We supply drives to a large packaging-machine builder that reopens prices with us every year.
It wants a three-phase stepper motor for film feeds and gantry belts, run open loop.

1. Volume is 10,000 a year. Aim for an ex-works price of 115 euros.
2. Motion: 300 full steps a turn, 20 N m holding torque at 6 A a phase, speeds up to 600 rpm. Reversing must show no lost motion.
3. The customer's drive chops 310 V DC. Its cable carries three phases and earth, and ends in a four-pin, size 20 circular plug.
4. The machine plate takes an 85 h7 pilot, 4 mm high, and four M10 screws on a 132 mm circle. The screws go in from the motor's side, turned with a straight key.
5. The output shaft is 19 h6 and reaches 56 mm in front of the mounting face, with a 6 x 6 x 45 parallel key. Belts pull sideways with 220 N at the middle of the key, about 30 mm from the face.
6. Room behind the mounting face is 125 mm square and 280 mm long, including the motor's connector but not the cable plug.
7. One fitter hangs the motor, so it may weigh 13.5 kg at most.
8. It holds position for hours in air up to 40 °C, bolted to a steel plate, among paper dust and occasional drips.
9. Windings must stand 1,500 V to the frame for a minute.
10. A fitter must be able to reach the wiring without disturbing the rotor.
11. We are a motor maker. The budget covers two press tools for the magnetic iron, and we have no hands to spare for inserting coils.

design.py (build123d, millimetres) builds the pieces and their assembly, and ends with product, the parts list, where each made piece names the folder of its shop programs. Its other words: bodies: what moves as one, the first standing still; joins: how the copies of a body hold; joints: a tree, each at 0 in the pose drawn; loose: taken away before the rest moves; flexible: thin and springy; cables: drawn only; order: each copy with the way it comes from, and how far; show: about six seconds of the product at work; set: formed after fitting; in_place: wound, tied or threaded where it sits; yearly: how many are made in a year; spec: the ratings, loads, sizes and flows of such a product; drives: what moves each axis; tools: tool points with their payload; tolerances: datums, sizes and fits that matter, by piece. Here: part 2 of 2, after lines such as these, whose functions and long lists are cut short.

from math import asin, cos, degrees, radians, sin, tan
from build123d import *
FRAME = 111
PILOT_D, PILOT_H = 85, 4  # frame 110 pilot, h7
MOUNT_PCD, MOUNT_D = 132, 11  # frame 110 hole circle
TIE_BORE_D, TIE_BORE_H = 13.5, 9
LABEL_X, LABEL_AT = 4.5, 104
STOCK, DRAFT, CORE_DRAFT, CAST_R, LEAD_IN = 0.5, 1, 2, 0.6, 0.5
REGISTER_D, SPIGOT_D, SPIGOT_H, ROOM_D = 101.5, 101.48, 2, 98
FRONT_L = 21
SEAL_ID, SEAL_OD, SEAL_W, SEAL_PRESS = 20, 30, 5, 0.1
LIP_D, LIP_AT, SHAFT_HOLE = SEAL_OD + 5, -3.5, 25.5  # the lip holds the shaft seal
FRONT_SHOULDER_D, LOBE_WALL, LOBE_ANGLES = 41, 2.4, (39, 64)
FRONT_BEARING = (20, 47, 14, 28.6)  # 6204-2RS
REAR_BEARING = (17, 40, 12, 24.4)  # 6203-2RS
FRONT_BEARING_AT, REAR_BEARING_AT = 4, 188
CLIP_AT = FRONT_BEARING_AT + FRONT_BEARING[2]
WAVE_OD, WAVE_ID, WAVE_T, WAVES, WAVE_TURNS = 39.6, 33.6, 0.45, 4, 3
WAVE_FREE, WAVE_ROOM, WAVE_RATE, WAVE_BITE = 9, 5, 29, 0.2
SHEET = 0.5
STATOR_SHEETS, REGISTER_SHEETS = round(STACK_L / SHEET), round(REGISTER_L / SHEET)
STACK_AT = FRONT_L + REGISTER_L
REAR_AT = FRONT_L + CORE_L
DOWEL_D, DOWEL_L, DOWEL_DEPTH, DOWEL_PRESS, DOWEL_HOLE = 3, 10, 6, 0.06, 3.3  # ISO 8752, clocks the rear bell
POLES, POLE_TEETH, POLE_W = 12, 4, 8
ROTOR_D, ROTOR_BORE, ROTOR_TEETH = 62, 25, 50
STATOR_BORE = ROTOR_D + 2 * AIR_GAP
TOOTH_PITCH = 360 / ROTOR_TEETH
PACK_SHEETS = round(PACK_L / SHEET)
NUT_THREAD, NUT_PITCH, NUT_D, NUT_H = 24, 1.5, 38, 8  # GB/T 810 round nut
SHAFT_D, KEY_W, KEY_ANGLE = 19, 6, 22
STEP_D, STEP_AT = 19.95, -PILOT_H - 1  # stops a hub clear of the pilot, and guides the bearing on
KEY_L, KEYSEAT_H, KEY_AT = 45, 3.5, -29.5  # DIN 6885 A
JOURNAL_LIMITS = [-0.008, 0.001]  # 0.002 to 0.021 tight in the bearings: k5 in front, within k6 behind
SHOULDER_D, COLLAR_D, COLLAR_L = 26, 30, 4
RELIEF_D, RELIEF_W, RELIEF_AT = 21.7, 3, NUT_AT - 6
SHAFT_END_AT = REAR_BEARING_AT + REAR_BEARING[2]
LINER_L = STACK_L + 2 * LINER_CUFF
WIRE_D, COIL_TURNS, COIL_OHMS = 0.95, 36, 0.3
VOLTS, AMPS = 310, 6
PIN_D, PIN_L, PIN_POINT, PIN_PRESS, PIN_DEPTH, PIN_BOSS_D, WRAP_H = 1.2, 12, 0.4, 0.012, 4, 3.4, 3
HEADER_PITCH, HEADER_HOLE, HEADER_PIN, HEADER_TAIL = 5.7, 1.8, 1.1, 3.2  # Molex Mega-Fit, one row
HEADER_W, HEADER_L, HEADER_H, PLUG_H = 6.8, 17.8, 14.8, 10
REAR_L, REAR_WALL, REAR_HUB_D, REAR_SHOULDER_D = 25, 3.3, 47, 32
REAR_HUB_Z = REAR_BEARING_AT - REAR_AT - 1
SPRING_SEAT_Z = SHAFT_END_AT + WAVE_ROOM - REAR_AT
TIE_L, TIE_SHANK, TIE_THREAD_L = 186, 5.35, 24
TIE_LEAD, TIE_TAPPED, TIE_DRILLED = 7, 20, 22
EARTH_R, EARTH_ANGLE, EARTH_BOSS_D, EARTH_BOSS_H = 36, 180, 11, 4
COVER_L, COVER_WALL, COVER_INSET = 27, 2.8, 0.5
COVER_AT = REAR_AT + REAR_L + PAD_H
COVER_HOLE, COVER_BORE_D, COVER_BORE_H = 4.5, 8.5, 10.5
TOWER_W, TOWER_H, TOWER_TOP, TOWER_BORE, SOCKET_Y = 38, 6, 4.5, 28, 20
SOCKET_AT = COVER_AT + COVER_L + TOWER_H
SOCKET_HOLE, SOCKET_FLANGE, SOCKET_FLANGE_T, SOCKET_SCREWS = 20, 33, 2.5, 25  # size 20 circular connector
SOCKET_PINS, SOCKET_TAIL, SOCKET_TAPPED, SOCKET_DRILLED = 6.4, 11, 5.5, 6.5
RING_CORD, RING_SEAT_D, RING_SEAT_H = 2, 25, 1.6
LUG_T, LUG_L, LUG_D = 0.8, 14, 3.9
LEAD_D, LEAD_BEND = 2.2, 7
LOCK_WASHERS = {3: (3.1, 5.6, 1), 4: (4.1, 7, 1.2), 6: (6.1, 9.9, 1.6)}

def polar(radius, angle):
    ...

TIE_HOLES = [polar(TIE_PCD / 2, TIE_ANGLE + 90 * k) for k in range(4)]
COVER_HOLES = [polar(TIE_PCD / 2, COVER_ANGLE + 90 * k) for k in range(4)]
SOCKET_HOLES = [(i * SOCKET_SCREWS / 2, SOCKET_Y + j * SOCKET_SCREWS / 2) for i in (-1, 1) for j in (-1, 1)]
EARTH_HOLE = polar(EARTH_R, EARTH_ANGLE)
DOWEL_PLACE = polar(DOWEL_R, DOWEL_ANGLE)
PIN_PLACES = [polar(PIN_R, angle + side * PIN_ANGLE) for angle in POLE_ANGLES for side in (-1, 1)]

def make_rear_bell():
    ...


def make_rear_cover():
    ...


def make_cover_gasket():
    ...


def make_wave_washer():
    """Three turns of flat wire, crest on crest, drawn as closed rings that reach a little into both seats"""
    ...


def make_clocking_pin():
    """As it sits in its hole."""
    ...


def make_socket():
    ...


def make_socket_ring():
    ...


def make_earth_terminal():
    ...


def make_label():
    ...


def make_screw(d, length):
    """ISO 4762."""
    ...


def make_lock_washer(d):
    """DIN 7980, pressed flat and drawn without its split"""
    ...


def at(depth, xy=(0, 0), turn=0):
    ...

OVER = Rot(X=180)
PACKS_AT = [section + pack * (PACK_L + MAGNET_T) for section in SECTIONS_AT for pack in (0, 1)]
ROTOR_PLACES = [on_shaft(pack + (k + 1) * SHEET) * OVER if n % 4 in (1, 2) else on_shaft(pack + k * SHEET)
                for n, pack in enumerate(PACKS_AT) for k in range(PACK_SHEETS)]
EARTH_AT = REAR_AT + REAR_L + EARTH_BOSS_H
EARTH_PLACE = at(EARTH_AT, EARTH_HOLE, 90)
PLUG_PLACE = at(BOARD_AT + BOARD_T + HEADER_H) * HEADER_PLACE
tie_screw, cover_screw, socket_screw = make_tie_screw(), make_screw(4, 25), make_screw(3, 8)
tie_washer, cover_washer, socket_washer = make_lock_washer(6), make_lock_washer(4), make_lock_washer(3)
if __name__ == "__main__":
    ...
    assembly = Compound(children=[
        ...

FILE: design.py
        at(SHAFT_END_AT - WAVE_BITE) * make_wave_washer(),  # Wave washer-1
        at(REAR_AT) * make_rear_bell(),  # Rear bell-1
        at(REAR_AT + DOWEL_DEPTH, DOWEL_PLACE) * make_clocking_pin(),  # Clocking pin-1
        *[at(TIE_BORE_H, xy) * OVER * tie_washer for xy in TIE_HOLES],  # Tie lock washer
        *[at(TIE_BORE_H - LOCK_WASHERS[6][2], xy) * OVER * tie_screw for xy in TIE_HOLES],  # Tie screw
        EARTH_PLACE * make_earth_terminal(),  # Earth terminal-1
        at(EARTH_AT + LUG_T, EARTH_HOLE) * make_lock_washer(4),  # Earth lock washer-1
        at(EARTH_AT + LUG_T + LOCK_WASHERS[4][2], EARTH_HOLE) * make_screw(4, 8),  # Earth screw-1
        at(REAR_AT + REAR_L) * make_cover_gasket(),  # Cover gasket-1
        at(COVER_AT) * make_rear_cover(),  # Rear cover-1
        *[at(COVER_AT + COVER_L - COVER_BORE_H, xy) * cover_washer for xy in COVER_HOLES],  # Cover lock washer
        *[at(COVER_AT + COVER_L - COVER_BORE_H + LOCK_WASHERS[4][2], xy) * cover_screw for xy in COVER_HOLES],  # Cover screw
        at(SOCKET_AT - RING_SEAT_H / 2, (0, SOCKET_Y)) * make_socket_ring(),  # Socket O-ring-1
        at(SOCKET_AT, (0, SOCKET_Y)) * make_socket(),  # Socket-1
        *[at(SOCKET_AT + SOCKET_FLANGE_T, xy) * socket_washer for xy in SOCKET_HOLES],  # Socket lock washer
        *[at(SOCKET_AT + SOCKET_FLANGE_T + LOCK_WASHERS[3][2], xy) * socket_screw for xy in SOCKET_HOLES],  # Socket screw
        Location((LABEL_X, LABEL_AT, FRAME)) * make_label(),  # Label-1
    ])


def copies(name, count):
    return [f"{name}-{k + 1}" for k in range(count)]


def put(names, way, travel):
    return {"put": names, "from": way, "travel": travel}


def stacked(group, sheets):
    return {"group": group, "steps": [{"put": sheets[:1]}, *[put([name], REAR, 5) for name in sheets[1:]]]}


def lead(colour, start, loop, pin):
    """A wire from a terminal, round a service loop of (x, y, rise) under the cover, to one of the socket's solder cups."""
    cup, level = (pin[0] * SOCKET_PINS / 2, SOCKET_Y + pin[1] * SOCKET_PINS / 2), start[-1].position.Y
    loop = [*loop, (cup[0], *loop[-1][1:]), (*cup, loop[-1][2])]
    corners = [*start, *[at(level + rise, (x, y)) for x, y, rise in loop], at(SOCKET_AT - SOCKET_TAIL, cup)]
    way = FilletPolyline([corner.position for corner in corners], radius=LEAD_BEND).wire().order_edges()
    spots = [(edge, 0) for edge in way] + [(way[-1], 1)]
    return {"d": LEAD_D, "finish": f"{colour} plastic", "through": [["stator", list(edge @ t), list(edge % t)] for edge, t in spots]}


def phase_lead(colour, way, pin):
    """The three lie one above the other, so that none crosses another. way: -1, 0 or 1 in the plug."""
    rise = LEAD_BEND + 2.5 - way * (LEAD_D + 0.1)
    start = [PLUG_PLACE * Pos(0, way * HEADER_PITCH, PLUG_H + z) for z in (0, rise)]
    return lead(colour, start, PHASE_LOOP, pin)


LUG_END = EARTH_PLACE * Pos(LUG_L, 0, LUG_D / 2)
PHASE_LOOP = [(24, -32, 0), (39, -14, 0), (39, 22, -5.5), (20, 40, -5.5)]
EARTH_LOOP = [(-EARTH_R, 32, 3), (-20, 32, 3), (-20, -18, 3)]
FRONT, REAR, UP, DOWN = [0, -1, 0], [0, 1, 0], [0, 0, 1], [0, 0, -1]
KEY_SIDE = [-sin(radians(KEY_ANGLE)), 0, cos(radians(KEY_ANGLE))]
LOAD_POINT = [0, KEY_AT, FRAME / 2]
STATOR_TOOTH, ROTOR_TOOTH = [*polar(STATOR_BORE / 2, TOOTH_PITCH / 2), SHEET / 2], [*polar(ROTOR_D / 2, -TOOTH_PITCH / 4), SHEET / 2]
registers = copies("Register lamination", 2 * REGISTER_SHEETS)
stator_stack = registers[:REGISTER_SHEETS] + copies("Stator lamination", STATOR_SHEETS) + registers[REGISTER_SHEETS:]
rotor_sheets = copies("Rotor lamination", len(ROTOR_PLACES))
packs = {f"pack {n + 1}": rotor_sheets[n * PACK_SHEETS:(n + 1) * PACK_SHEETS] for n in range(len(PACKS_AT))}
rings = [f"Rotor {'spacer' if n % 2 else 'magnet'}-{n // 2 + 1}" for n in range(len(packs))]
rotor_stack = [name for pack, ring in zip(packs.values(), rings) for name in (*pack, ring)]
pins = copies("Terminal pin", len(PIN_PLACES))
coils, liners, wedges = copies("Stator coil", POLES), copies("Slot liner", POLES), copies("Slot wedge", POLES)

product = {
    "name": "Three-phase hybrid stepper motor, frame 110",
    "yearly": 10000,
    "pieces": {
        "Front bell": {"folder": "front_bell", "material": "aluminium A380", "finish": "aluminium", "inside": "black paint"},
        "Rear bell": {"folder": "rear_bell", "material": "aluminium A380", "finish": "black paint",
                      "threads": [{"male": False, "d": 6, "pitch": 1, "from": [x, y, TIE_LEAD], "to": [x, y, TIE_TAPPED]} for x, y in TIE_HOLES]},
        "Rear cover": {"folder": "rear_cover", "material": "aluminium A380", "finish": "black paint"},
        "Cover gasket": {"folder": "cover_gasket", "material": "rubber NBR", "finish": "black rubber"},
        # All laminations are silicon steel to EN 10106, bought with a weldable C5 insulating coat
        # Only the outside of the welded core is painted, not each sheet
        "Stator lamination": {"folder": "stator_lamination", "material": "electrical steel M400-50A", "finish": "black paint"},
        "Register lamination": {"folder": "register_lamination", "material": "electrical steel M400-50A", "finish": "black paint"},
        "Rotor lamination": {"folder": "rotor_lamination", "material": "electrical steel M400-50A", "finish": "steel"},
        "Rotor spacer": {"folder": "rotor_spacer", "material": "aluminium 5052-H32", "finish": "aluminium"},
        "Shaft": {"folder": "shaft", "material": "stainless steel 303", "finish": "stainless steel"},
        "Tie screw": {"folder": "tie_screw", "material": "bolt steel 23MnB4", "finish": "blackened steel",
                      "threads": [{"male": True, "d": 6, "pitch": 1, "from": [0, 0, TIE_THREAD_L - TIE_L], "to": [0, 0, -TIE_L]}]},
        "Shaft cap": {"folder": "shaft_cap", "material": "LDPE", "finish": "clear", "flexible": True},
        "End insulator": {"folder": "end_insulator", "material": "PA6-GF30 V0", "finish": "white plastic"},
        "Terminal insulator": {"folder": "terminal_insulator", "material": "PA6-GF30 V0", "finish": "white plastic", "set": True},
        "Slot liner": {"folder": "slot_liner", "material": "PET", "finish": "white plastic"},
        "Slot wedge": {"folder": "slot_wedge", "material": "PET", "finish": "white plastic"},
        "Connection board": {"folder": "connection_board", "material": "FR4", "finish": "green plastic"},
        # Printed with the ratings, the setting of 3 A at standstill and a hot-surface sign
        "Label": {"folder": "label", "material": "PET", "finish": "#d8dcec plastic"},
        # The wire is bought; the coils are needle-wound on the poles
        "Stator coil": {"bought": f"enamelled copper wire IEC 60317-13, {WIRE_D} mm, {COIL_TURNS} turns", "material": "copper", "finish": "copper", "grams": 78},
        "Terminal pin": {"bought": f"bobbin terminal pin {PIN_D} x {PIN_L}, barbed, tinned", "material": "phosphor bronze", "finish": "tin", "grams": 0.12},
        "Rotor magnet": {"bought": "NdFeB ring magnet N38SH 58 x 25.2 x 3, axial", "material": "NdFeB", "finish": "nickel", "grams": 48},
        "Rotor nut": {"bought": "round nut GB/T 810 M24x1.5, A2, thread lock", "material": "stainless steel 304", "finish": "stainless steel", "grams": 40,
                      "threads": [{"male": False, "d": NUT_THREAD, "pitch": NUT_PITCH, "from": [0, 0, 0], "to": [0, 0, NUT_H]}]},
        "Key": {"bought": "parallel key DIN 6885 A 6x6x45", "material": "steel C45", "finish": "steel", "grams": 12},
        "Front bearing inner ring": {"bought": "BEARING 6204"},
        "Front bearing outer ring": {"bought": "BEARING 6204"},
        "Rear bearing inner ring": {"bought": "BEARING 6203"},
        "Rear bearing outer ring": {"bought": "BEARING 6203"},
        "Circlip": {"bought": "internal circlip DIN 472 47x1.75", "material": "spring steel", "finish": "blackened steel", "grams": 6, "flexible": True},
        "Shaft circlip": {"bought": "external circlip, inverted, Seeger AV 20x1.2", "material": "spring steel", "finish": "blackened steel", "grams": 1.5, "flexible": True},
        "Shaft seal": {"bought": f"shaft seal {SEAL_ID}x{SEAL_OD}x{SEAL_W}, FKM, with dust lip", "material": "rubber FKM", "finish": "black rubber", "grams": 3},
        "Wave washer": {"bought": f"crest-to-crest wave washer {WAVE_OD} x {WAVE_ID} x {WAVE_T}, {WAVE_TURNS} turns, {WAVE_FREE} high, {WAVE_RATE} N/mm",
                        "material": "spring steel", "finish": "blackened steel", "grams": 3.7, "flexible": True},
        "Clocking pin": {"bought": f"spring pin ISO 8752 {DOWEL_D}x{DOWEL_L}", "material": "spring steel", "finish": "blackened steel", "grams": 0.35},
        "Tie lock washer": {"bought": "lock washer DIN 7980 M6", "material": "spring steel", "finish": "blackened steel", "grams": 0.6},
        "Cover screw": {"bought": "ISO4762 M4x25", "finish": "blackened steel"},
        "Socket screw": {"bought": "ISO4762 M3x8"},
        "Cover lock washer": {"bought": "lock washer DIN 7980 M4", "material": "spring steel", "finish": "zinc steel", "grams": 0.2},
        "Socket lock washer": {"bought": "lock washer DIN 7980 M3", "material": "spring steel", "finish": "zinc steel", "grams": 0.1},
        "Socket O-ring": {"bought": "ORING 20x2", "material": "rubber NBR"},
        "Earth screw": {"bought": "ISO4762 M4x8"},
        "Earth lock washer": {"bought": "lock washer DIN 7980 M4", "material": "spring steel", "finish": "zinc steel", "grams": 0.2},
        "Earth terminal": {"bought": "ring terminal DIN 46234 4-2.5", "material": "copper", "finish": "tin", "grams": 0.8},
        "Header": {"bought": "header Molex Mega-Fit 200241, 3 ways, gold contacts, 600 V 23 A, 120 C", "material": "PA6-GF30 V0", "finish": "black plastic", "grams": 2.5},
        "Plug": {"bought": "plug Molex Mega-Fit 200456, 3 ways, gold contacts, 600 V 23 A, 120 C", "material": "PA6 V0", "finish": "black plastic", "grams": 3.5},
        "Socket": {"bought": "flanged circular connector size 20, 4 pins, 500 V 25 A", "material": "zinc", "finish": "chrome", "grams": 32},
    },
    "bodies": {
        "stator": ["Front bell-1"],
        "rotor": ["Shaft-1", *rotor_stack, "Rotor nut-1", "Key-1", "Shaft circlip-1", "Front bearing inner ring-1", "Rear bearing inner ring-1"],
        "cap": ["Shaft cap-1"],
    },
    "joins": [
        # Eight laser seams in the outer grooves make the core one piece, and join every sheet to earth
        *[[a, b, "weld"] for a, b in zip(stator_stack[1:], stator_stack)],
        # Each rotor pack has five laser seams, in every tenth gap between its teeth
        *[[a, b, "weld"] for pack in packs.values() for a, b in zip(pack[1:], pack)],
        # Epoxy bonds packs, rings and shaft; a comb lines up the teeth while it cures, and doesn't fit a pack that lies the wrong way up
        *[[a, b, "glue"] for a, b in zip(rotor_stack[1:], rotor_stack) if a in rings or b in rings],
        *[[name, "Shaft-1", "glue"] for name, place in zip(rotor_sheets, ROTOR_PLACES) if place.position.Y < RELIEF_AT - LEAD_IN],
        # Baked varnish bonds the winding
        *[[name, other, "glue"] for names in (liners, wedges) for name, other in zip(names, coils)],
        *[[name, end, "tie"] for name in coils for end in ("End insulator-1", "Terminal insulator-1")],
        *[[name, "Terminal insulator-1", "press"] for name in pins],
        *[[coils[k // 2], name, "solder"] for k, name in enumerate(pins)],
        *[[name, "Connection board-1", "solder"] for name in pins],
        ["Terminal insulator-1", "Connection board-1", "stake"],
        ["Clocking pin-1", "Rear bell-1", "press"],
        ["Header-1", "Connection board-1", "solder"],
        ["Plug-1", "Header-1", "snap"],
        ["Front bearing inner ring-1", "Shaft-1", "press"],
        ["Rear bearing inner ring-1", "Shaft-1", "press"],
        ["Key-1", "Shaft-1", "press"],  # a tight fit, h9 in P9
        ["Shaft seal-1", "Front bell-1", "press"],
        ["Label-1", f"Stator lamination-{round((LABEL_AT - STACK_AT) / SHEET)}", "glue"],  # it sticks to every sheet under it
    ],
    "joints": [
        {"name": "shaft", "type": "hinge", "on": "stator", "moves": "rotor", "at": [0, FRONT_BEARING_AT + FRONT_BEARING[2] / 2, FRAME / 2], "axis": REAR},
        {"name": "cap", "type": "slide", "on": "rotor", "moves": "cap", "at": LOAD_POINT, "axis": FRONT, "range": [0, 70], "loose": True},
    ],
    # 144 turns a phase, 0.39 mWb a pole and 6 A hold 20.8 N m with the teeth saturating (calculated); 19 N m are left at 300 rpm, 10 at 600
    "drives": [{"joint": "shaft", "by": ["Stator coil-1", "Rotor magnet-1"], "rated": 16, "peak": 20, "speed": 3600, "brake": False}],
    "tools": [{"on": "Shaft-1", "at": LOAD_POINT, "payload_kg": 22}],
    # Supply: one rail, 310 V chopped to 6 A a phase, 3 A at standstill, by a three-phase stepper drive in its own cabinet, which has the stop input too.
    # Motor: socket pins 1 to 3 (U, V, W), three 1.5 mm2 FEP leads, plug, header, board, terminal pins, four coils in series a phase, star point.
    # Neighbouring coils are wound in opposite senses. Earth: socket pin 4, green-yellow lead, its own screw in the rear bell.
    # The tie screws press the bell's turned face on the bare end of the core, whose welds reach every sheet.
    # It has no brake, encoder, sensor or fan.
    "cables": [
        phase_lead("brown", -1, (-1, 1)),
        phase_lead("black", 0, (1, 1)),
        phase_lead("grey", 1, (1, -1)),
        lead("green", [LUG_END], EARTH_LOOP, (-1, -1)),  # green and yellow
    ],
    "order": [
        # The die drops the sheets on a stack, all one way up. The core is pressed on a mandrel and welded;
        # bore and registers are ground and the ends skimmed bare in one holding; it is washed before it is wound.
        {"group": "wound stator", "steps": [
            stacked("core", stator_stack),
            {"put": ["@core"]},
            put(liners, REAR, LINER_L + 10),
            put(["End insulator-1"], FRONT, 10),
            {"group": "terminals", "steps": [{"put": ["Terminal insulator-1"]}, put(pins, REAR, 15)]},
            put(["@terminals"], REAR, 10),
            {"put": coils, "in_place": "wound"},
            put(wedges, REAR, LINER_L + 20),
            {"group": "board", "steps": [{"put": ["Connection board-1"]}, put(["Header-1"], REAR, 10)]},
            put(["@board"], REAR, 10)]},
        # The magnets go on unmagnetised; the teeth are ground between the shaft's centres, and the clean rotor is magnetised section by section
        {"group": "rotor", "steps": [
            *[stacked(name, pack) for name, pack in packs.items()],
            {"put": ["Shaft-1"]},
            *[put([name], REAR, SHAFT_END_AT - FRONT_L) for pack, ring in zip(packs, rings) for name in (f"@{pack}", ring)],
            put(["Rotor nut-1"], REAR, 30),
            put(["Rear bearing inner ring-1", "Rear bearing outer ring-1"], REAR, 20)]},
        {"group": "cover", "steps": [
            {"put": ["Rear cover-1"]},
            put(["Socket O-ring-1"], REAR, 5),
            put(["Socket-1"], REAR, 20),
            put(copies("Socket lock washer", 4), REAR, 20),
            put(copies("Socket screw", 4), REAR, 25)]},
        {"put": ["Front bell-1"]},
        put(["Front bearing inner ring-1", "Front bearing outer ring-1"], REAR, 25),
        put(["Circlip-1"], REAR, 10),
        put(["@rotor"], REAR, 90),  # a sleeve through the shaft hole backs the inner ring
        put(["Shaft circlip-1"], FRONT, 65),  # pushed over a cone by the same sleeve
        put(["Shaft seal-1"], FRONT, 65),  # greased between its lips, and slid over a thin sleeve that covers the keyseat
        put(["@wound stator"], REAR, 185),  # in a guide, against the magnets' pull
        put(["Wave washer-1"], REAR, 10),
        {"group": "rear bell", "steps": [{"put": ["Rear bell-1"]}, put(["Clocking pin-1"], FRONT, 15)]},
        put(["@rear bell"], REAR, 35),  # the pin lets it seat only with its window over the header
        put(copies("Tie lock washer", 4), FRONT, 15),
        put(copies("Tie screw", 4), FRONT, TIE_L + 15),  # 5 N m, crosswise
        put(["Cover gasket-1"], REAR, 15),
        # The leads are soldered to the socket first; the cover lies open beside the motor while their other ends go on
        put(["Earth terminal-1"], REAR, 10),
        put(["Earth lock washer-1"], REAR, 10),
        put(["Earth screw-1"], REAR, 15),
        put(["Plug-1"], REAR, 30),
        put(["@cover"], REAR, 20),
        put(copies("Cover lock washer", 4), REAR, 15),
        put(copies("Cover screw", 4), REAR, 35),
        put(["Key-1"], KEY_SIDE, 10),
        put(["Shaft cap-1"], FRONT, 60),
        put(["Label-1"], UP, 5),
    ],
    "show": [
        {"move": {"cap": 70}, "seconds": 1},
        *[{"move": {"shaft": 90 * k}, "seconds": 0.6} for k in (1, 2, 3)],
        {"move": {"shaft": 990}, "seconds": 2, "steady": True},
        {"move": {"shaft": 720}, "seconds": 1.2},
    ],
    # The rotor stands under 0.11 off centre in its 0.15 gap: play of spigot 0.027, of seat 0.018 and of bearing 0.010,
    # and 0.050 for the positions of register, bore, seat, journal and teeth. The laminations' limits hold on the ground core and rotor.
    "tolerances": {
        "Front bell": {"general": "ISO 2768-mK", "datums": [[FRAME / 2 - 2, 0, FRONT_L], [SPIGOT_D / 2, 0, FRONT_L + SPIGOT_H / 2]], "features": [
            {"at": [PILOT_D / 2, 0, -PILOT_H / 2], "size": "h7", "position": 0.06, "ra": 1.6},
            {"at": [SPIGOT_D / 2, 0, FRONT_L + SPIGOT_H / 2], "size": "js6", "ra": 1.6},
            {"at": [FRONT_BEARING[1] / 2, 0, CLIP_AT - 5], "size": "H7", "position": 0.025, "ra": 0.8},
            {"at": [SEAL_OD / 2, 0, LIP_AT + SEAL_W / 2], "size": [0, 0.033], "ra": 1.6},
            {"at": [FRONT_SHOULDER_D / 2 + 1.5, 0, FRONT_BEARING_AT], "place": 0.1}]},
        "Rear bell": {"general": "ISO 2768-mK", "datums": [[FRAME / 2 - 2, 0, 0], [SPIGOT_D / 2, 0, -SPIGOT_H / 2]], "features": [
            {"at": [SPIGOT_D / 2, 0, -SPIGOT_H / 2], "size": "js6", "ra": 1.6},
            {"at": [REAR_BEARING[1] / 2, 0, REAR_HUB_Z + 5], "size": "H7", "position": 0.025, "ra": 0.8},
            {"at": [REAR_SHOULDER_D / 2 + 2, 0, SPRING_SEAT_Z], "place": 0.1}]},
        "Shaft": {"general": "ISO 2768-mK", "datums": [[SHOULDER_D / 2 - 1, 0, CLIP_AT], [FRONT_BEARING[0] / 2, 0, CLIP_AT - 5]], "features": [
            {"at": [-SHAFT_D / 2, 0, KEY_AT], "size": "h6", "ra": 0.8},
            {"at": [STEP_D / 2, 0, 0], "size": [-0.05, 0], "ra": 0.4},
            {"at": [FRONT_BEARING[0] / 2, 0, CLIP_AT - 5], "size": JOURNAL_LIMITS, "ra": 0.4},
            {"at": [REAR_BEARING[0] / 2, 0, REAR_BEARING_AT + 5], "size": JOURNAL_LIMITS, "position": 0.015, "ra": 0.4},
            {"at": [-REAR_BEARING[0] / 2 - 1, 0, REAR_BEARING_AT], "place": 0.1}]},
        "Register lamination": {"general": "ISO 2768-fH", "datums": [[FRAME / 2 - 2, 0, 0], [REGISTER_D / 2, 0, SHEET / 2]], "features": [
            {"at": [REGISTER_D / 2, 0, SHEET / 2], "size": "H6", "position": 0.02}]},
        "Stator lamination": {"general": "ISO 2768-fH", "datums": [[FRAME / 2 - 2, 0, 0], STATOR_TOOTH], "features": [
            {"at": STATOR_TOOTH, "size": "H7", "position": 0.02}]},
        "Rotor lamination": {"general": "ISO 2768-fH", "datums": [[ROTOR_BORE, 0, 0], ROTOR_TOOTH], "features": [
            {"at": ROTOR_TOOTH, "size": "h7", "position": 0.02}]},
    },
    "spec": {
        "grams": 11500,
        "volts": VOLTS,
        "rpm": 600,
        "mates": [["Front bell-1", f"PCD {MOUNT_PCD}"]],
        "loads": [{"joint": "shaft", "newton_metres": 20}, {"on": "Shaft-1", "newtons": 220, "way": DOWN, "at": LOAD_POINT}],
    },
}
